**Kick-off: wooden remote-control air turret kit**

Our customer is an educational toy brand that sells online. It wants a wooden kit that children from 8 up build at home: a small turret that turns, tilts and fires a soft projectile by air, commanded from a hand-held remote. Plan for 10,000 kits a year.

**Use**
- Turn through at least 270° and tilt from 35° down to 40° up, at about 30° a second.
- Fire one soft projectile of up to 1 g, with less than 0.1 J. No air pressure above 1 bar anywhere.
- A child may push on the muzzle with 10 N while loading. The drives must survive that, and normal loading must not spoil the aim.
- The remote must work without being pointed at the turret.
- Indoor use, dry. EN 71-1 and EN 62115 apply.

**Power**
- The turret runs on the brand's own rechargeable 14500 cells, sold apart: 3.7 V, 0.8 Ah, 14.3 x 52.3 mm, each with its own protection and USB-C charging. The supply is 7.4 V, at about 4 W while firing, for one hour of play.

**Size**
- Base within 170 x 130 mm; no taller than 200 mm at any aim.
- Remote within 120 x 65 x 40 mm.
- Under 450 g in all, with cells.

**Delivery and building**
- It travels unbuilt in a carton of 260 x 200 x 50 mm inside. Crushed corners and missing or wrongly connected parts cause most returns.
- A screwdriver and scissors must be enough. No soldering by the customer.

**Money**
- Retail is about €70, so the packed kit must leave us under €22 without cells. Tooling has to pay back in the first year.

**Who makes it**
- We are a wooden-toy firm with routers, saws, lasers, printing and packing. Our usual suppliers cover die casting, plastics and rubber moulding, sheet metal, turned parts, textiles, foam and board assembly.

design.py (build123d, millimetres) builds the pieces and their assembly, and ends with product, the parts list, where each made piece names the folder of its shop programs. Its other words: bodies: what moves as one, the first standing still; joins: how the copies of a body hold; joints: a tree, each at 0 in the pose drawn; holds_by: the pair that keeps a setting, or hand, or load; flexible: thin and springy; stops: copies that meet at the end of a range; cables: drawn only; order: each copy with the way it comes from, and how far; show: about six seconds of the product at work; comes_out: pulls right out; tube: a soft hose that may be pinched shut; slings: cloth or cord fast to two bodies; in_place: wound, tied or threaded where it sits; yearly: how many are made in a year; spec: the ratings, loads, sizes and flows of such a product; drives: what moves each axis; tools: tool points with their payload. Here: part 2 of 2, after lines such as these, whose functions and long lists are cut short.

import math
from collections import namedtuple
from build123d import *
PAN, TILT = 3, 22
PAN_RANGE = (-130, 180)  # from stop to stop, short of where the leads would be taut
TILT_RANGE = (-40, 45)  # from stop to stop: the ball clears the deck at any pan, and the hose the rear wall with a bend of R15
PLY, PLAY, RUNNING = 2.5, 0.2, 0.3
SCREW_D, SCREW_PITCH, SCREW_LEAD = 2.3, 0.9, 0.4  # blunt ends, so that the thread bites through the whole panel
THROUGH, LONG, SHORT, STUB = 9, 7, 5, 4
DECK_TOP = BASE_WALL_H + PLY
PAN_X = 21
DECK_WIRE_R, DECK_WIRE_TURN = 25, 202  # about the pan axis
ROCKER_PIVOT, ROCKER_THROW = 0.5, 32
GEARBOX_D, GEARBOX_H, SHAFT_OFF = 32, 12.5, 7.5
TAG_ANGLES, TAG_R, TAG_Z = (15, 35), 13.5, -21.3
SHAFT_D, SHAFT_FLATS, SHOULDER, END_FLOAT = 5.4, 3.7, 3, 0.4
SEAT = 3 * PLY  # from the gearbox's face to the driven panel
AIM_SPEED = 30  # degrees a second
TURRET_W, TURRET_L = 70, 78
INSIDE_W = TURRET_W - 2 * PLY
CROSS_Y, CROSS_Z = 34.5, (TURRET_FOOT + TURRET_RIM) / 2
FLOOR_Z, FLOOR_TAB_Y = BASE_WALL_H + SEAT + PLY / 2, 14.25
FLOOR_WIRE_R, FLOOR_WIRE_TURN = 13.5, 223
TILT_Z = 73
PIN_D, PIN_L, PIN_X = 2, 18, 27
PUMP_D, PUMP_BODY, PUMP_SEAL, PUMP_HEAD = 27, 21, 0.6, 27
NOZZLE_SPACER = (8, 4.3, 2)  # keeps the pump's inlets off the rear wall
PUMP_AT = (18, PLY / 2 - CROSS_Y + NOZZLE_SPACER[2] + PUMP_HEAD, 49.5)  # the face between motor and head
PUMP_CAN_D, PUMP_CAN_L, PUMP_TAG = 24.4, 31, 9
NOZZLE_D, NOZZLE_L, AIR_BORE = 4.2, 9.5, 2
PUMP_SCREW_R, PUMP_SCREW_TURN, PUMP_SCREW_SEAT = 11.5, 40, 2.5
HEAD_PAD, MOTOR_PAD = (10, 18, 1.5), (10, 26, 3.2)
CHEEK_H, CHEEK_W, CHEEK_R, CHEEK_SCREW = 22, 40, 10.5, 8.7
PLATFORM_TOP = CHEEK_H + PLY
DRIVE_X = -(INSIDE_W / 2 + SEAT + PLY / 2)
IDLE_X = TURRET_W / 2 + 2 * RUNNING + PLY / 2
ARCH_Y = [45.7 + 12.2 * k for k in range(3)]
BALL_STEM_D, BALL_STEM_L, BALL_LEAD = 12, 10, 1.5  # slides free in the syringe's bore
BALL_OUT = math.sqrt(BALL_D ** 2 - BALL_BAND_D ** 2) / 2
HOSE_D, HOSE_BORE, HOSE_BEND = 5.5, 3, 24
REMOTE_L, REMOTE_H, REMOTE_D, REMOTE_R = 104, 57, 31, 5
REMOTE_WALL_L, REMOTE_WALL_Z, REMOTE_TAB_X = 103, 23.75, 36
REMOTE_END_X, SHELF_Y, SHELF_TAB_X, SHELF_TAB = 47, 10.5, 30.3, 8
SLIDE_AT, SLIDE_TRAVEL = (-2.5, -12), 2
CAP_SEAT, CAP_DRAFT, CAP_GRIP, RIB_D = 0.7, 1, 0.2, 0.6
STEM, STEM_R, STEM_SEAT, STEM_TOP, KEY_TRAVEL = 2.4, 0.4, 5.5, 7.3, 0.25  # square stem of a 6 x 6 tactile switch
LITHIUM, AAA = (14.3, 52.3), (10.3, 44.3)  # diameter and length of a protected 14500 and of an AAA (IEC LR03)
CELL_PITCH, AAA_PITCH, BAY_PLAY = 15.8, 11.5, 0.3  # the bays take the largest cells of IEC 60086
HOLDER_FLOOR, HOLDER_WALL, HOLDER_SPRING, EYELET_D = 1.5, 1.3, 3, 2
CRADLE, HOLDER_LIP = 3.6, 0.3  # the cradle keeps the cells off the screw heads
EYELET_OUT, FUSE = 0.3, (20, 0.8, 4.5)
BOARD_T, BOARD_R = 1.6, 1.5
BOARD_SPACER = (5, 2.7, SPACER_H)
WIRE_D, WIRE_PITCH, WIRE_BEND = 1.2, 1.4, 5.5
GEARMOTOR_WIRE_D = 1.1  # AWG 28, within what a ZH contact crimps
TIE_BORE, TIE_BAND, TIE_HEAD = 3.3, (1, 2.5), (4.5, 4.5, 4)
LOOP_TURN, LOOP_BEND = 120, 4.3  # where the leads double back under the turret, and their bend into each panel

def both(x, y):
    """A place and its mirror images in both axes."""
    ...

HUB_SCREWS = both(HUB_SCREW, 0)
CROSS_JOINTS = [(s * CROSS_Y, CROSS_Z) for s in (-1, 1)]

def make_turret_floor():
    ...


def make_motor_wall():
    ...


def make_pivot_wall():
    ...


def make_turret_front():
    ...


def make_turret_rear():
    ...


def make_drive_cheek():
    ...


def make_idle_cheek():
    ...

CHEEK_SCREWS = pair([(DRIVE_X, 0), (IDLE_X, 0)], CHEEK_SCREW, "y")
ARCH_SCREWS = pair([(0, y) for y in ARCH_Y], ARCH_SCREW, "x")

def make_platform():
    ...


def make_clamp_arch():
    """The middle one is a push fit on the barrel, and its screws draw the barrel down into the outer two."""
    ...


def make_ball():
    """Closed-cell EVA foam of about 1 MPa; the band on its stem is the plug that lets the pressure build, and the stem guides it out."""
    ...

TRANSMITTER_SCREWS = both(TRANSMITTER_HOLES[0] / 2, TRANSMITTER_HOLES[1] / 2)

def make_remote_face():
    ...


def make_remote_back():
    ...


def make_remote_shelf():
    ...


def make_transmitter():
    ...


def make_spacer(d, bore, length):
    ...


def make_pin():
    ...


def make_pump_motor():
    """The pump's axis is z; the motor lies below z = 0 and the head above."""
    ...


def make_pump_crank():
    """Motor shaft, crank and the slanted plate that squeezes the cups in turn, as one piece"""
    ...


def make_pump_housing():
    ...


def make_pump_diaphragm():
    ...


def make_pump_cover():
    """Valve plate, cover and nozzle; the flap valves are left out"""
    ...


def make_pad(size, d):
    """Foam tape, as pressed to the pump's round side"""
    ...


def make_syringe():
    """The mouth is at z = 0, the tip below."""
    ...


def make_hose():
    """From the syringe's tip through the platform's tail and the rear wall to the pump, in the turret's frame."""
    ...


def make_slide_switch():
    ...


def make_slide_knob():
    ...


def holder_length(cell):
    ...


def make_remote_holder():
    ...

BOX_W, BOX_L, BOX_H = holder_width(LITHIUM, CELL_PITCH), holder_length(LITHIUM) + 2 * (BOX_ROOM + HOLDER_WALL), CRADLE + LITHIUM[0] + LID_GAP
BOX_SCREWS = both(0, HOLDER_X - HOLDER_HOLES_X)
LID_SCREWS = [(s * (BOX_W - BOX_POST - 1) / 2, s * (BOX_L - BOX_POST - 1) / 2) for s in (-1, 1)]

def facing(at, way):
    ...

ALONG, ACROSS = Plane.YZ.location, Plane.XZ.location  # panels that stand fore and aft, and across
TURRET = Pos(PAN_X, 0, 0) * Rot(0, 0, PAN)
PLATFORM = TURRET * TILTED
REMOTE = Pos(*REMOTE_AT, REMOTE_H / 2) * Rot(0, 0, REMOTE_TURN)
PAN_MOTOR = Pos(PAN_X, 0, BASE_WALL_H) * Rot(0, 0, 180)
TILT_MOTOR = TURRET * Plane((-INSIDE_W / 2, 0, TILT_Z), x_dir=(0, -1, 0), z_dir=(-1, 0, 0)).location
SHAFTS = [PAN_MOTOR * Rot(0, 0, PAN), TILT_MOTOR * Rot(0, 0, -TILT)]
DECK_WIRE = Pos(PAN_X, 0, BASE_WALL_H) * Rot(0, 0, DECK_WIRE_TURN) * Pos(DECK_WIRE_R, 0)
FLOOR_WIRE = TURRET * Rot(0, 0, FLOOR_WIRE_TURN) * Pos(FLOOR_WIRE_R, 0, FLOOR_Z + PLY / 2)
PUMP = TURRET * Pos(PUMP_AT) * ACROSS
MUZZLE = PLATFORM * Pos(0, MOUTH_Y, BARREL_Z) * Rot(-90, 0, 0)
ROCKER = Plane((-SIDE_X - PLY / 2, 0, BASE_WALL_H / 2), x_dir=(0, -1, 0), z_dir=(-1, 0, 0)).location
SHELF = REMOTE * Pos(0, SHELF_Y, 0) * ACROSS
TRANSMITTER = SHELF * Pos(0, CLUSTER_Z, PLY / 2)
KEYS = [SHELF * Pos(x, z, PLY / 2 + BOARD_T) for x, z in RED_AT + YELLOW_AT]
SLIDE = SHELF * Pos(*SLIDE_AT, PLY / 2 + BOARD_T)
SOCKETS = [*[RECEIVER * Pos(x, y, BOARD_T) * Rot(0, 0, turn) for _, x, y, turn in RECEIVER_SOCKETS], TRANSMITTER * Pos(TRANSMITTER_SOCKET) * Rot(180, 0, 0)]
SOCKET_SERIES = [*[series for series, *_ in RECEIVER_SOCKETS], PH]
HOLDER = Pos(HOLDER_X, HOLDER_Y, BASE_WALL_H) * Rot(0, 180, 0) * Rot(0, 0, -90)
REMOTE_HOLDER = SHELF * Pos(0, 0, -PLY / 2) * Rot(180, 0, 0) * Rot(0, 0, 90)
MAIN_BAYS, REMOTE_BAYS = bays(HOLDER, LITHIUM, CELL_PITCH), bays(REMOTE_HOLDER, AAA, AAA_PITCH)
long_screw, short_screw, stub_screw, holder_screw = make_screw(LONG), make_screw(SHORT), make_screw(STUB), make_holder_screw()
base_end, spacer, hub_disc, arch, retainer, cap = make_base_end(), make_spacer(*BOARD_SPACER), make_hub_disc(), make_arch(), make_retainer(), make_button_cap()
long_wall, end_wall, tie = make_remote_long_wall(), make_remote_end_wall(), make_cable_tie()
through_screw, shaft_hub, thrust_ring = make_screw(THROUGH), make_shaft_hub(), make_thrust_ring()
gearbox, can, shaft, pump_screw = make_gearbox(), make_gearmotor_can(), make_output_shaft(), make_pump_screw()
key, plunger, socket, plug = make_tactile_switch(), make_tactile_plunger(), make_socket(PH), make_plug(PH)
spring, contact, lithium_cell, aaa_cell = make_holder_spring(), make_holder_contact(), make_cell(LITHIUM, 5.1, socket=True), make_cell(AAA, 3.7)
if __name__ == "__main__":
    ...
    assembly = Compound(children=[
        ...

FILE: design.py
        *[HOLDER * Pos(x, y, BOX_H + HOLDER_WALL) * long_screw for x, y in LID_SCREWS],  # Lid screw
        *[holder * Pos(x, y, HOLDER_FLOOR) * holder_screw for holder, places in ((HOLDER, BOX_SCREWS), (REMOTE_HOLDER, both(AAA_PITCH / 2, 0))) for x, y in places],  # Holder screw
        DECK_WIRE * Rot(180, 0, 0) * tie,  # Cable tie-1
        FLOOR_WIRE * Rot(0, 0, -90) * tie,  # Cable tie-2
        *[TURRET * Pos(0, 0, DECK_TOP + (k + 0.5) * PLY) * thrust_ring for k in range(2)],  # Thrust ring
        TURRET * Pos(0, 0, FLOOR_Z) * make_turret_floor(),  # Turret floor-1
        TURRET * Pos(-(TURRET_W - PLY) / 2, 0, 0) * ALONG * make_motor_wall(),  # Motor wall-1
        TURRET * Pos((TURRET_W - PLY) / 2, 0, 0) * ALONG * make_pivot_wall(),  # Pivot wall-1
        TURRET * Pos(0, CROSS_Y, 0) * ACROSS * make_turret_front(),  # Turret front-1
        TURRET * Pos(0, -CROSS_Y, 0) * ACROSS * make_turret_rear(),  # Turret rear-1
        *[TURRET * facing((s * TURRET_W / 2, y, z), (s, 0, 0)) * long_screw for s in (-1, 1) for y, z in (*CROSS_JOINTS, (0, FLOOR_Z))],  # Turret screw
        *[place * Pos(0, 0, SHOULDER) * shaft_hub for place in SHAFTS],  # Shaft hub
        *[place * Pos(0, 0, SEAT + 1.5 * PLY) * hub_disc for place in SHAFTS],  # Hub disc
        *[place * Pos(x, y, SEAT + 2 * PLY) * through_screw for place in SHAFTS for x, y in HUB_SCREWS],  # Hub screw
        *[place * Pos(0, 0, SEAT + 2 * PLY) * through_screw for place in SHAFTS],  # Shaft screw
        TURRET * Pos(PUMP_AT[0], PUMP_AT[1] - PUMP_BODY / 2, FLOOR_Z + PLY / 2) * make_pad(HEAD_PAD, PUMP_D),  # Head pad-1
        TURRET * Pos(PUMP_AT[0], PUMP_AT[1] + PUMP_CAN_L / 2, FLOOR_Z + PLY / 2) * make_pad(MOTOR_PAD, PUMP_CAN_D),  # Motor pad-1
        PUMP * make_pump_motor(),  # Pump motor-1
        PUMP * make_pump_crank(),  # Pump crank-1
        PUMP * make_pump_housing(),  # Pump housing-1
        PUMP * make_pump_diaphragm(),  # Pump diaphragm-1
        PUMP * make_pump_cover(),  # Pump cover-1
        *[PUMP * Rot(0, 0, PUMP_SCREW_TURN + a) * Pos(PUMP_SCREW_R, 0, PUMP_HEAD - PUMP_SCREW_SEAT) * pump_screw for a in (0, 120, 240)],  # Pump screw
        PUMP * Pos(0, 0, PUMP_HEAD) * make_spacer(*NOZZLE_SPACER),  # Nozzle spacer-1
        TURRET * facing((PIN_X, 0, TILT_Z), (1, 0, 0)) * make_pin(),  # Pivot pin-1
        TURRET * facing((INSIDE_W / 2, 0, TILT_Z), (-1, 0, 0)) * retainer,  # Retainer-1
        TURRET * facing((IDLE_X + PLY / 2 + RUNNING, 0, TILT_Z), (1, 0, 0)) * retainer,  # Retainer-2
        PLATFORM * Pos(DRIVE_X, 0, 0) * ALONG * make_drive_cheek(),  # Drive cheek-1
        PLATFORM * Pos(IDLE_X, 0, 0) * ALONG * make_idle_cheek(),  # Idle cheek-1
        PLATFORM * Pos(0, 0, CHEEK_H + PLY / 2) * make_platform(),  # Platform-1
        *[PLATFORM * Pos(x, y, PLATFORM_TOP) * long_screw for x, y in CHEEK_SCREWS],  # Cheek screw
        *[PLATFORM * Pos(0, y, PLATFORM_TOP) * ACROSS * arch for y in ARCH_Y[::2]],  # Arch
        PLATFORM * Pos(0, ARCH_Y[1], PLATFORM_TOP) * ACROSS * make_clamp_arch(),  # Clamp arch-1
        *[PLATFORM * facing((x, y, CHEEK_H), (0, 0, -1)) * long_screw for x, y in ARCH_SCREWS],  # Arch screw
        MUZZLE * make_syringe(),  # Syringe barrel-1
        MUZZLE * Pos(0, 0, BALL_OUT) * make_ball(),  # Foam ball-1
        TURRET * make_hose(),  # Air hose-1
        REMOTE * Pos(0, PLY / 2, 0) * ACROSS * make_remote_face(),  # Remote face-1
        REMOTE * Pos(0, REMOTE_D - PLY / 2, 0) * ACROSS * make_remote_back(),  # Remote back-1
        *[REMOTE * Pos(0, REMOTE_D / 2, s * REMOTE_WALL_Z) * long_wall for s in (-1, 1)],  # Remote long wall
        *[REMOTE * Pos(s * REMOTE_END_X, REMOTE_D / 2, 0) * ALONG * end_wall for s in (-1, 1)],  # Remote end wall
        SHELF * make_remote_shelf(),  # Remote shelf-1
        *[REMOTE * facing((0, y, s * REMOTE_WALL_Z), (0, way, 0)) * long_screw for y, way in ((0, -1), (REMOTE_D, 1)) for s in (-1, 1)],  # Remote screw
        TRANSMITTER * make_transmitter(),  # Transmitter-1
        *[TRANSMITTER * Pos(x, y, BOARD_T) * stub_screw for x, y in TRANSMITTER_SCREWS],  # Transmitter screw
        *[place * key for place in KEYS],  # Tactile switch
        *[place * plunger for place in KEYS],  # Switch plunger
        *[place * Pos(0, 0, STEM_SEAT - CAP_SEAT) * cap for place in KEYS[:4]],  # Red cap
        *[place * Pos(0, 0, STEM_SEAT - CAP_SEAT) * cap for place in KEYS[4:]],  # Yellow cap
        SLIDE * make_slide_switch(),  # Slide switch-1
        SLIDE * Pos(-SLIDE_TRAVEL / 2, 0, 0) * make_slide_knob(),  # Slide knob-1
        REMOTE_HOLDER * make_remote_holder(),  # Remote holder-1
        *[bay * spring for bay in REMOTE_BAYS],  # Remote holder spring
        *[bay * Pos(0, 0, HOLDER_SPRING + AAA[1]) * contact for bay in REMOTE_BAYS],  # Remote holder contact
        *[bay * Pos(0, 0, HOLDER_SPRING) * aaa_cell for bay in REMOTE_BAYS],  # Remote cell
    ])


# ---------------------------------------------------------------- the product
def point(frame, x=0, y=0, z=0):
    return [round(v, 3) for v in (frame * Pos(x, y, z)).position]


def way(frame, x=0, y=0, z=0):
    return [round(v, 5) for v in ((frame * Pos(x, y, z)).position - frame.position).normalized()]


def copies(name, last, first=1):
    return [f"{name}-{k}" for k in range(first, last + 1)]


def put(names, frame=Location(), towards=None, travel=20):
    step = {"put": [names] if isinstance(names, str) else names}
    return {**step, "from": way(frame, *towards), "travel": travel} if towards else step


def plywood(folder):
    return {"folder": folder, "material": "plywood", "finish": "#f8ecd0 plywood"}


def tapping(length, head="washer-head", sunk=0):
    return {"bought": f"{head} tapping screw {SCREW_D}x{length}, blunt end, cross recess", "material": "cold-heading steel C10C", "finish": "zinc steel",
            "threads": [{"male": True, "d": SCREW_D, "pitch": -SCREW_PITCH, "from": [0, 0, -sunk], "to": [0, 0, -length]}]}


def part_of_unit(unit, finish, material, grams):
    return {"bought": unit, "finish": finish, "material": material, "grams": grams}


GEARMOTOR = "gear motor type 300, brushed, 3-12 V, plastic gearbox 1:1300, 5 rpm, 0.15 N m, slip clutch at 0.25 N m, with suppression capacitor"
AIR_PUMP = "diaphragm air pump with its 370 motor, 6-9 V 0.5 A, 1.5 L/min, 64 kPa, with suppression capacitor"
POWER_SWITCH = "rocker switch KCD11, 3 A, snap-in"
TACTILE = "tactile switch 6 x 6 x 7.3, surface mount, square stem, 2.6 N"
SLIDE_SWITCH = "slide switch OS102011MS2Q, 0.1 A"
MAIN_HOLDER, AAA_HOLDER = "closed battery box 2 x 14500 with screwed lid and leads", "battery holder 2 x AAA with leads"
PX, MX, PY, MY, PZ, MZ = (1, 0, 0), (-1, 0, 0), (0, 1, 0), (0, -1, 0), (0, 0, 1), (0, 0, -1)
WORLD = Location()
BUTTONS = ["spare up", "spare down", "raise", "lower", "fire left", "fire right", "pan right", "pan left"]
CAPS = copies("Red cap", 4) + copies("Yellow cap", 4)
PUMP_FIXED = ["Pump motor-1", "Pump housing-1", "Pump diaphragm-1", "Pump cover-1", *copies("Pump screw", 3)]
SOCKET_COPIES = ["Battery socket-1", *copies("Gearmotor socket", 2), *copies("Socket", 2)]  # battery, pan, tilt, pump, remote
PLUG_COPIES = ["Battery plug-1", *copies("Gearmotor plug", 2), *copies("Plug", 2)]


def via(body, frame, at, heading):
    return [body, point(frame, *at), way(frame, *heading)]


def lead(k, through, d=WIRE_D):
    """The red (k = 0) or the black wire of a pair."""
    return {"d": d, "finish": ("#b01018 plastic", "black plastic")[k], "through": through}


def from_plug(n, k):
    return via("base", SOCKETS[n], ((k - 0.5) * SOCKET_SERIES[n].pitch, 0, SOCKET_SERIES[n].mated), PZ)


def into_plug(n, k, short=0):
    return via("base", SOCKETS[n], ((k - 0.5) * SOCKET_SERIES[n].pitch, 0, SOCKET_SERIES[n].mated + short), MZ)


def to_tag(body, motor, k, heading=MX):
    return via(body, motor * Pos(0, -SHAFT_OFF, TAG_Z) * Rot(0, 0, TAG_ANGLES[k]), (TAG_R, 0, 0), heading)


def from_holder(holder, cell, pitch, k):
    return via("base", holder, ((0.5 - k) * pitch, holder_length(cell) / 2 + EYELET_OUT, CRADLE + cell[0] / 2), PY)


def from_box(k):
    return [from_holder(HOLDER, LITHIUM, CELL_PITCH, k), via("base", HOLDER, ((0.5 - k) * CELL_PITCH, BOX_L / 2 + 0.5, CRADLE + LITHIUM[0] / 2), PY)]


def series_link(holder, cell, pitch):
    """The bare wire that joins the two cells at the holder's far end."""
    ends = [(s * pitch / 2, -holder_length(cell) / 2 - 0.4, CRADLE + cell[0] / 2) for s in (-1, 1)]
    return {"d": 0.6, "finish": "zinc steel", "through": [via("base", holder, at, PX) for at in ends]}


def across(start, end, z):
    """The level run between two upright ends under the deck."""
    start, end = Vector(*start[:2], z), Vector(*end[:2], z)
    heading = (end - start).normalized()
    return [via("base", WORLD, at, heading) for at in (start + heading * WIRE_BEND, end - heading * WIRE_BEND)]


def through_pan(n, k):
    """Up through the deck, along the thrust rings, back round the hub and up through the floor: a loop 85 long that rolls as the turret pans."""
    layer, lane = (0.5 - k) * WIRE_PITCH, (2.5 - n) * WIRE_PITCH
    level = Pos(PAN_X, 0, DECK_TOP + PLY + layer)
    start, end = DECK_WIRE_TURN - math.degrees(LOOP_BEND / DECK_WIRE_R), FLOOR_WIRE_TURN + PAN - math.degrees(LOOP_BEND / FLOOR_WIRE_R)
    return [from_plug(n, k), *across(from_plug(n, k)[1], point(DECK_WIRE, lane, layer), 7.5 - layer),
            *[via("base", DECK_WIRE, (lane, layer, z), PZ) for z in (-12, 2 * PLY - LOOP_BEND)],
            *[via("base", level * Rot(0, 0, turn), (DECK_WIRE_R + lane, 0, 0), MY) for turn in (start, (start + LOOP_TURN) / 2, LOOP_TURN)],
            via("base", level * Rot(0, 0, LOOP_TURN), ((DECK_WIRE_R + FLOOR_WIRE_R) / 2, (FLOOR_WIRE_R - DECK_WIRE_R) / 2 - lane, 0), MX),
            *[via("turret", level * Rot(0, 0, turn), (FLOOR_WIRE_R - lane, 0, 0), PY) for turn in (LOOP_TURN, (LOOP_TURN + end) / 2, end)],
            *[via("turret", FLOOR_WIRE, (-lane, -layer, z), PZ) for z in (LOOP_BEND - 2 * PLY, TIE_BAND[1])]]


def remote_lead(k):
    """From the holder's far end, round its lower side, to the plug."""
    return [from_holder(REMOTE_HOLDER, AAA, AAA_PITCH, k),
            *[via("base", SHELF, at, heading) for at, heading in (
                ((-31 - 4 * k, -10.5 + 5 * k, -10), MY), ((-25, -15.5 - 1.5 * k, -10), PX), ((22, -15.5 - 1.5 * k, -12.5), PX), ((30.5 + 3 * k, -10.5 - k, -12.5), (0.6, 0.8, 0)))],
            into_plug(4, k)]


product = {
    "name": "Plywood remote-control air turret, toy robot kit",
    "yearly": 10000,
    "pieces": {
        **{name: plywood(name.lower().replace(" ", "_")) for name in (
            "Deck", "Base side", "Switch side", "Base end", "Turret floor", "Motor wall", "Pivot wall", "Turret front", "Turret rear", "Hub disc", "Thrust ring",
            "Drive cheek", "Idle cheek", "Platform", "Arch", "Clamp arch", "Remote face", "Remote back", "Remote long wall", "Remote end wall", "Remote shelf")},
        "Red cap": {"folder": "button_cap", "material": "ABS", "finish": "#c8101e plastic"},
        "Yellow cap": {"folder": "button_cap", "material": "ABS", "finish": "#f2c81e plastic"},
        "Retainer": {"folder": "retainer", "material": "TPE", "finish": "#f5a623 plastic"},
        "Shaft hub": {"folder": "shaft_hub", "material": "acetal (POM)", "finish": "#eeeadf plastic"},
        "Foam ball": {"folder": "foam_ball", "material": "foam", "finish": "white plastic"},
        "Receiver": {"folder": "receiver", "material": "FR4"},
        "Transmitter": {"folder": "transmitter", "material": "FR4", "finish": "black plastic"},
        **{name: tapping(LONG) for name in ("Deck screw", "Base screw", "Receiver screw", "Turret screw", "Lid screw", "Cheek screw", "Arch screw", "Remote screw")},
        **{name: tapping(THROUGH) for name in ("Hub screw", "Shaft screw")},
        "Tilt motor screw": tapping(SHORT),
        **{name: tapping(STUB) for name in ("Pan motor screw", "Transmitter screw")},
        "Holder screw": tapping(STUB, "countersunk", SCREW_D / 2),
        **{name: {"bought": "nylon spacer {} x {} x {}".format(*size), "finish": "white plastic", "material": "PA6", "grams": grams}
           for name, size, grams in (("Board spacer", BOARD_SPACER, 0.05), ("Nozzle spacer", NOZZLE_SPACER, 0.08))},
        "Pivot pin": {"bought": f"ISO2338 {PIN_D}x{PIN_L}"},
        "Gearbox": part_of_unit(GEARMOTOR, "white plastic", "ABS", 9),
        "Gearmotor can": part_of_unit(GEARMOTOR, "zinc steel", "steel DC01", 21),
        "Output shaft": part_of_unit(GEARMOTOR, "white plastic", "acetal (POM)", 1),
        "Pump motor": part_of_unit(AIR_PUMP, "zinc steel", "steel DC01", 46),
        "Pump crank": part_of_unit(AIR_PUMP, "white plastic", "acetal (POM)", 2),
        "Pump housing": part_of_unit(AIR_PUMP, "#eeeadf plastic", "ABS", 5),
        "Pump diaphragm": part_of_unit(AIR_PUMP, "black rubber", "rubber EPDM", 1),
        "Pump cover": part_of_unit(AIR_PUMP, "#eeeadf plastic", "ABS", 4),
        "Pump screw": part_of_unit(AIR_PUMP, "zinc steel", "mild steel S235", 0.08),

        **{name: {"bought": "double-sided foam tape {} x {} x {}".format(*size), "finish": "white plastic", "material": "foam", "grams": 0.1}
           for name, size in (("Head pad", HEAD_PAD), ("Motor pad", MOTOR_PAD))},
        "Syringe barrel": {"bought": "syringe barrel 5 ml, Luer slip", "finish": "clear", "material": "PP", "grams": 2.6},
        "Air hose": {"bought": "silicone hose 3 x 5.5", "finish": "#f2f2f2 plastic", "material": "silicone", "flexible": True, "tube": HOSE_D, "grams": 5},
        "Power switch": part_of_unit(POWER_SWITCH, "black plastic", "PA6", 1.6),
        "Power rocker": part_of_unit(POWER_SWITCH, "#c8101e plastic", "PA6", 0.4),
        "Tactile switch": part_of_unit(TACTILE, "black plastic", "PA6-GF30", 0.2),
        "Switch plunger": part_of_unit(TACTILE, "black plastic", "PA6-GF30", 0.1),
        "Slide switch": part_of_unit(SLIDE_SWITCH, "zinc steel", "steel DC01", 0.4),
        "Slide knob": part_of_unit(SLIDE_SWITCH, "black plastic", "PA6", 0.1),
        "Cable tie": {"bought": "cable tie 2.5 x 100", "finish": "white plastic", "material": "PA6", "grams": 0.1},
        "Battery socket": {"bought": "JST B2B-XH-A socket, 2 pins, 3 A", "finish": "white plastic", "material": "PA6", "grams": 0.3},
        "Battery plug": {"bought": "JST XHP-2 plug, 2 pins, 3 A", "finish": "white plastic", "material": "PA6", "grams": 0.2},
        "Gearmotor socket": {"bought": "JST B2B-ZR socket, 2 pins, 1 A", "finish": "white plastic", "material": "PA6", "grams": 0.1},
        "Gearmotor plug": {"bought": "JST ZHR-2 plug, 2 pins, 1 A", "finish": "white plastic", "material": "PA6", "grams": 0.05},
        "Socket": {"bought": "JST B2B-PH-K socket, 2 pins, 2 A", "finish": "white plastic", "material": "PA6", "grams": 0.2},
        "Plug": {"bought": "JST PHR-2 plug, 2 pins, 2 A", "finish": "white plastic", "material": "PA6", "grams": 0.1},
        "Cell holder": part_of_unit(MAIN_HOLDER, "black plastic", "PP", 10),
        "Battery lid": part_of_unit(MAIN_HOLDER, "black plastic", "PP", 2.6),
        "Strap fuse": {"bought": "resettable strap fuse, PTC, 1.75 A 16 V", "finish": "zinc steel", "material": "nickel silver", "grams": 0.3},
        "Holder spring": part_of_unit(MAIN_HOLDER, "zinc steel", "spring steel", 0.3),
        "Holder contact": part_of_unit(MAIN_HOLDER, "zinc steel", "brass C260", 0.2),
        "Remote holder": part_of_unit(AAA_HOLDER, "black plastic", "PP", 5),
        "Remote holder spring": part_of_unit(AAA_HOLDER, "zinc steel", "spring steel", 0.3),
        "Remote holder contact": part_of_unit(AAA_HOLDER, "zinc steel", "brass C260", 0.2),
        "Lithium cell": {"bought": "14500 Li-ion cell 3.7 V 0.8 Ah, with protection circuit and built-in USB-C charger", "finish": "#2f6fc0 plastic", "grams": 20},
        "Remote cell": {"bought": "CELL AAA"},
    },
    "bodies": {
        "base": ["Deck-1"],
        "turret": ["Output shaft-1", "Turret floor-1", "Motor wall-1", "Pivot wall-1", "Turret front-1", "Turret rear-1", *copies("Turret screw", 6), "Shaft hub-1", "Hub disc-1",
                   *copies("Hub screw", 2), "Shaft screw-1", "Gearbox-2", "Gearmotor can-2", *copies("Tilt motor screw", 2), "Head pad-1", "Motor pad-1", *PUMP_FIXED,
                   "Pivot pin-1", *copies("Retainer", 2), "Air hose-1", "Nozzle spacer-1", "Cable tie-2", *copies("Thrust ring", 2)],
        "platform": ["Output shaft-2", "Drive cheek-1", "Idle cheek-1", "Shaft hub-2", "Hub disc-2", *copies("Hub screw", 4, 3), "Shaft screw-2", "Platform-1",
                     *copies("Cheek screw", 4), *copies("Arch", 2), "Clamp arch-1", *copies("Arch screw", 6), "Syringe barrel-1"],
        "pump crank": ["Pump crank-1"],
        "ball": ["Foam ball-1"],
        "rocker": ["Power rocker-1"],
        "slide knob": ["Slide knob-1"],
        **{f"{name} button": [f"Switch plunger-{k + 1}", CAPS[k]] for k, name in enumerate(BUTTONS)},
    },
    "joins": [
        ["Power switch-1", "Switch side-1", "snap"],
        *[[name, "Receiver-1", "solder"] for name in SOCKET_COPIES[:4]],
        [SOCKET_COPIES[4], "Transmitter-1", "solder"],
        *[[*names, "press"] for names in zip(PLUG_COPIES, SOCKET_COPIES)],  # the socket's friction lock
        *[[name, "Transmitter-1", "solder"] for name in (*copies("Tactile switch", 8), "Slide switch-1")],
        *[[CAPS[k], f"Switch plunger-{k + 1}", "press"] for k in range(8)],
        *[[name, "Cell holder-1", "snap"] for name in copies("Lithium cell", 2)],
        *[[name, "Remote holder-1", "snap"] for name in copies("Remote cell", 2)],
        *[[f"{part}-{k}", holder, "crimp"] for k in (1, 2) for holder, parts in (
            ("Cell holder-1", ("Holder spring", "Holder contact")), ("Remote holder-1", ("Remote holder spring", "Remote holder contact"))) for part in parts],
        *[["Strap fuse-1", name, "solder"] for name in ("Holder spring-1", "Holder contact-2")],
        *[[pad, other, "glue"] for pad, part in (("Head pad-1", "Pump housing-1"), ("Motor pad-1", "Pump motor-1")) for other in ("Turret floor-1", part)],  # the tape's own adhesive
        *[[name, "Pivot pin-1", "press"] for name in copies("Retainer", 2)],
        ["Syringe barrel-1", "Clamp arch-1", "press"],
        ["Air hose-1", "Pump cover-1", "press"],
    ],
    "joints": [
        {"name": "pan", "type": "hinge", "on": "base", "moves": "turret", "at": [PAN_X, 0, DECK_TOP], "axis": [0, 0, 1], "range": [a - PAN for a in PAN_RANGE]},
        {"name": "tilt", "type": "hinge", "on": "turret", "moves": "platform", "at": point(PLATFORM), "axis": way(TURRET, *PX), "range": [a - TILT for a in TILT_RANGE]},
        {"name": "pump", "type": "hinge", "on": "turret", "moves": "pump crank", "at": point(PUMP), "axis": way(PUMP, *PZ)},
        {"name": "shot", "type": "slide", "on": "platform", "moves": "ball", "at": point(MUZZLE), "axis": way(MUZZLE, *PZ), "range": [0, 80],
         "comes_out": True, "holds_by": ["Foam ball-1", "Syringe barrel-1"]},  # the first stretch of a free flight
        {"name": "power", "type": "hinge", "on": "base", "moves": "rocker", "at": point(ROCKER, z=ROCKER_PIVOT), "axis": way(ROCKER, *PY), "range": [0, ROCKER_THROW],
         "holds_by": ["Power rocker-1", "Power switch-1"]},
        {"name": "remote power", "type": "slide", "on": "base", "moves": "slide knob", "at": point(SLIDE, z=2.5), "axis": way(SLIDE, *PX), "range": [0, SLIDE_TRAVEL],
         "holds_by": ["Slide knob-1", "Slide switch-1"]},
        *[{"name": name, "type": "slide", "on": "base", "moves": f"{name} button", "at": point(KEYS[k], z=2), "axis": way(KEYS[k], *MZ), "range": [0, KEY_TRAVEL]}
          for k, name in enumerate(BUTTONS)],
    ],
    "stops": [*[{"joint": "pan", "at": a - PAN, "between": ["Shaft hub-1", "Deck-1"]} for a in PAN_RANGE],
              *[{"joint": "tilt", "at": a - TILT, "between": ["Shaft hub-2", "Motor wall-1"]} for a in TILT_RANGE]],
    "slings": [["Air hose-1", "turret", "platform"]],  # a hose, pushed on the nozzle and on the syringe's tip, that flexes as the platform tilts
    # Pan and tilt: the motor gives 10 mN m an ampere over 20 mA, or 3.9 N m through the gears at 30%; the clutch sets the peak, and slips at each stop.
    # The gears can't be driven backward, so the aim holds while a ball is seated; a harder push slips the clutch onto the upper stop.
    "drives": [
        {"joint": "pan", "by": ["Gearbox-1", "Output shaft-1"], "rated": 0.15, "peak": 0.25, "speed": AIM_SPEED},
        {"joint": "tilt", "by": ["Gearbox-2", "Output shaft-2"], "rated": 0.15, "peak": 0.25, "speed": AIM_SPEED},
        {"joint": "pump", "by": ["Pump motor-1", "Pump crank-1"], "rated": 0.002, "peak": 0.008, "speed": 24000},
    ],
    "tools": [{"on": "Syringe barrel-1", "at": point(MUZZLE), "payload_kg": 0.001}],
    # The shot: the band on the ball's stem seals the mouth, and lets go at about 27 kPa of the pump's 64.
    # Rails: 7.4 V, 0.75 A running, from the two 14500 cells that the kit calls for, through the 1.75 A strap fuse between them, the rocker (which stops all drives),
    #   socket J1 (XH, 3 A), a 1.5 A resettable fuse and a series diode; an adult unscrews the lid and charges each cell at its own USB socket;
    #   3.3 V, 30 mA, from the receiver's regulator, for its controller and radio; 3 V, 20 mA, from two AAA cells through the slide switch, in the remote.
    # Pan motor (85 mA as its clutch slips): DRV8231 bridge U2, which R4 limits to 0.1 A, socket J2 (ZH, 1 A), one pair under the deck.
    # Tilt motor (the same): DRV8231 bridge U4, which R5 limits to 0.1 A, socket J3 (ZH, 1 A), one pair through the deck and the turret's floor.
    # Pump (0.5 A): AO3400A with a freewheel diode, socket J4 (PH, 2 A), one pair the same way.
    # There are no brakes, encoders or sensors; a motor runs while its button is held. The controllers come programmed.
    "cables": [
        lead(0, [*from_box(0), via("base", WORLD, (-37, -36, 14), PY), via("base", WORLD, (-31, -12, 12.5), (0.2, 1, 0)), via("base", ROCKER, (4.5, 0, -14.5), PZ)]),
        lead(0, [via("base", ROCKER, (0, 0, -14.5), MZ), via("base", WORLD, (-33, 0, 7.5), MZ), via("base", WORLD, (-34.8, 3.7, 3.3), (-0.45, 1, 0)),
                 into_plug(0, 0, 3.2), into_plug(0, 0)]),
        lead(1, [*from_box(1), via("base", WORLD, (-33, -26, 11), (0, 1, -0.8)), via("base", WORLD, (-29.5, -2, 4), (-0.1, 1, 0)), into_plug(0, 1)]),
        *[lead(k, [from_plug(1, k), via("base", WORLD, (-6, 7 - 3.5 * k, 4), (1, -0.3, 0)), to_tag("base", PAN_MOTOR, k)], GEARMOTOR_WIRE_D) for k in (0, 1)],
        *[lead(k, [*through_pan(2, k), via("turret", TURRET, (-15 + 2 * k, -17 - k, 62), PZ), to_tag("turret", TILT_MOTOR, k, (-1, 1, 0))], GEARMOTOR_WIRE_D) for k in (0, 1)],
        *[lead(k, [*through_pan(3, k), via("turret", TURRET, (-20, -8 - k * WIRE_PITCH, 45), (-1, 1, 0)),
                   via("turret", TURRET, (-26, 8, 39.5 - k * WIRE_PITCH), PY), via("turret", TURRET, (-4, 29, 39.5 - k * WIRE_PITCH), PX),
                   via("turret", PUMP, ((2 * k - 1) * PUMP_TAG, -1, -PUMP_CAN_L - 1.5), PY)]) for k in (0, 1)],
        *[lead(k, remote_lead(k)) for k in (0, 1)],
        series_link(REMOTE_HOLDER, AAA, AAA_PITCH),
    ],
    "order": [
        put("Deck-1"),
        put(["Gearbox-1", "Gearmotor can-1", "Output shaft-1"], WORLD, MZ),
        put(copies("Pan motor screw", 2), WORLD, MZ),
        put(copies("Board spacer", 4), WORLD, MZ),
        {"group": "receiver", "steps": [put("Receiver-1"), put(SOCKET_COPIES[:4], WORLD, MZ)]},
        put("@receiver", WORLD, MZ),
        put(copies("Receiver screw", 4), WORLD, MZ),
        put(["Cell holder-1", *copies("Holder spring", 2), *copies("Holder contact", 2)], WORLD, MZ),
        put("Strap fuse-1", WORLD, MZ),
        put(copies("Holder screw", 2), WORLD, MZ),
        {"group": "switch wall", "steps": [put("Switch side-1"), put(["Power switch-1", "Power rocker-1"], WORLD, MX)]},
        put("@switch wall", WORLD, MZ, 30),
        put("Base side-1", WORLD, MZ, 30),
        put(copies("Deck screw", 4), WORLD, PZ),
        put("Base end-1", WORLD, MY), put(copies("Base screw", 2), WORLD, MY),
        put("Base end-2", WORLD, PY), put(copies("Base screw", 4, 3), WORLD, PY),
        {"group": "turret box", "steps": [
            put("Motor wall-1"),
            put(["Gearbox-2", "Gearmotor can-2", "Output shaft-2"], TURRET, PX),
            put(copies("Tilt motor screw", 2), TURRET, PX, 30),
            {"group": "floor", "steps": [put("Turret floor-1"), put("Shaft hub-1", WORLD, MZ), put("Hub disc-1", WORLD, PZ), put(copies("Hub screw", 2), WORLD, PZ)]},
            put("@floor", TURRET, PX, 75), put("Turret rear-1", TURRET, PX, 75), put(["Turret screw-1", "Turret screw-3"], TURRET, MX),
            put(["Head pad-1", "Motor pad-1"], WORLD, PZ),
            {"group": "pump", "steps": [put([*PUMP_FIXED, "Pump crank-1"]), put("Nozzle spacer-1", TURRET, MY)]},
            {"put": ["@pump"], "path": [PZ, [75 * v for v in way(TURRET, *PY)]]},  # nozzle first until the spacer meets the wall, then down on the tape
            put("Turret front-1", TURRET, PX, 75), put("Turret screw-2", TURRET, MX),
            put("Pivot wall-1", TURRET, PX), put(copies("Turret screw", 6, 4), TURRET, PX)]},
        put("Thrust ring-1", WORLD, PZ), put("Thrust ring-2", WORLD, PZ),
        put("@turret box", WORLD, PZ),
        put("Shaft screw-1", WORLD, PZ, 60),
        {"put": copies("Cable tie", 2), "in_place": "tied"},
        {"group": "drive hub", "steps": [put("Drive cheek-1"), put("Shaft hub-2", TURRET, PX), put("Hub disc-2", TURRET, MX), put(copies("Hub screw", 4, 3), TURRET, MX)]},
        put("@drive hub", TURRET, MX),
        put("Shaft screw-2", TURRET, MX),
        {"group": "pivot", "steps": [put("Pivot pin-1"), put("Retainer-2", TURRET, PX), put("Idle cheek-1", TURRET, MX)]},
        put("@pivot", TURRET, PX),
        put("Retainer-1", TURRET, MX),
        {"group": "barrel", "steps": [put("Platform-1"), put([*copies("Arch", 2), "Clamp arch-1"], PLATFORM, PZ),
                                      put("Syringe barrel-1", PLATFORM, PY, 90), put(copies("Arch screw", 6), PLATFORM, MZ)]},
        put("@barrel", PLATFORM, PZ),
        put(copies("Cheek screw", 4), PLATFORM, PZ),
        {"put": ["Air hose-1"], "in_place": "threaded"},
        put(PLUG_COPIES[:4], WORLD, MZ),
        put("Lithium cell-1", WORLD, MZ, 30), put("Lithium cell-2", WORLD, MZ, 30),
        put("Battery lid-1", WORLD, MZ), put(copies("Lid screw", 2), WORLD, MZ),
        {"group": "remote", "steps": [
            put("Remote shelf-1"),
            {"group": "transmitter", "steps": [
                put("Transmitter-1"),
                *[put([f"Tactile switch-{k}", f"Switch plunger-{k}"], REMOTE, MY) for k in range(1, 9)],
                put(["Slide switch-1", "Slide knob-1"], REMOTE, MY), put(SOCKET_COPIES[4], REMOTE, PY)]},
            put("@transmitter", REMOTE, MY),
            put(copies("Transmitter screw", 4), REMOTE, MY),
            put(CAPS, REMOTE, MY),
            put(["Remote holder-1", *copies("Remote holder spring", 2), *copies("Remote holder contact", 2)], REMOTE, PY),
            put(copies("Holder screw", 4, 3), REMOTE, PY),
            put(PLUG_COPIES[4], REMOTE, PY),
            put("Remote long wall-1", REMOTE, MZ),
            put(copies("Remote end wall", 2), REMOTE, PZ, 55),
            put("Remote long wall-2", REMOTE, PZ),
            put("Remote face-1", REMOTE, MY), put(copies("Remote screw", 2), REMOTE, MY),
            put("Remote cell-1", REMOTE, PY), put("Remote cell-2", REMOTE, PY),
            put("Remote back-1", REMOTE, PY), put(copies("Remote screw", 4, 3), REMOTE, PY)]},
        put("@remote", WORLD, PZ, 60),
        put("Foam ball-1", PLATFORM, PY),
    ],
    "show": [
        {"move": {"pan left": KEY_TRAVEL, "pan": 45}, "seconds": 1.5, "steady": True},
        {"move": {"pan left": 0, "lower": KEY_TRAVEL, "tilt": -24}, "seconds": 0.8, "steady": True},
        {"move": {"lower": 0, "pan right": KEY_TRAVEL, "pan": 6}, "seconds": 1.3, "steady": True},
        {"move": {"pan right": 0, "raise": KEY_TRAVEL, "tilt": 12}, "seconds": 1.2, "steady": True},
        {"move": {"raise": 0, "fire right": KEY_TRAVEL, "pump": 3600}, "seconds": 1, "steady": True},
        {"move": {"pump": 5400, "shot": 80}, "seconds": 0.5},
    ],
    "spec": {
        "grams": 375,
        "volts": 7.4, "watts": 4, "run_hours": 1, "use": "toy",
        "loads": [{"on": "Syringe barrel-1", "newtons": 10, "way": way(MUZZLE, *MZ), "at": point(MUZZLE)}, {"in": "Syringe barrel-1", "bar": 0.64}],  # a thumb loads the ball; the pump stalls
        "flows": [{"of": "air", "bar": 0.64, "in": point(PUMP, z=PUMP_HEAD), "out": point(MUZZLE, z=-BALL_STEM_L - 5), "bore": AIR_BORE}],
    },
}
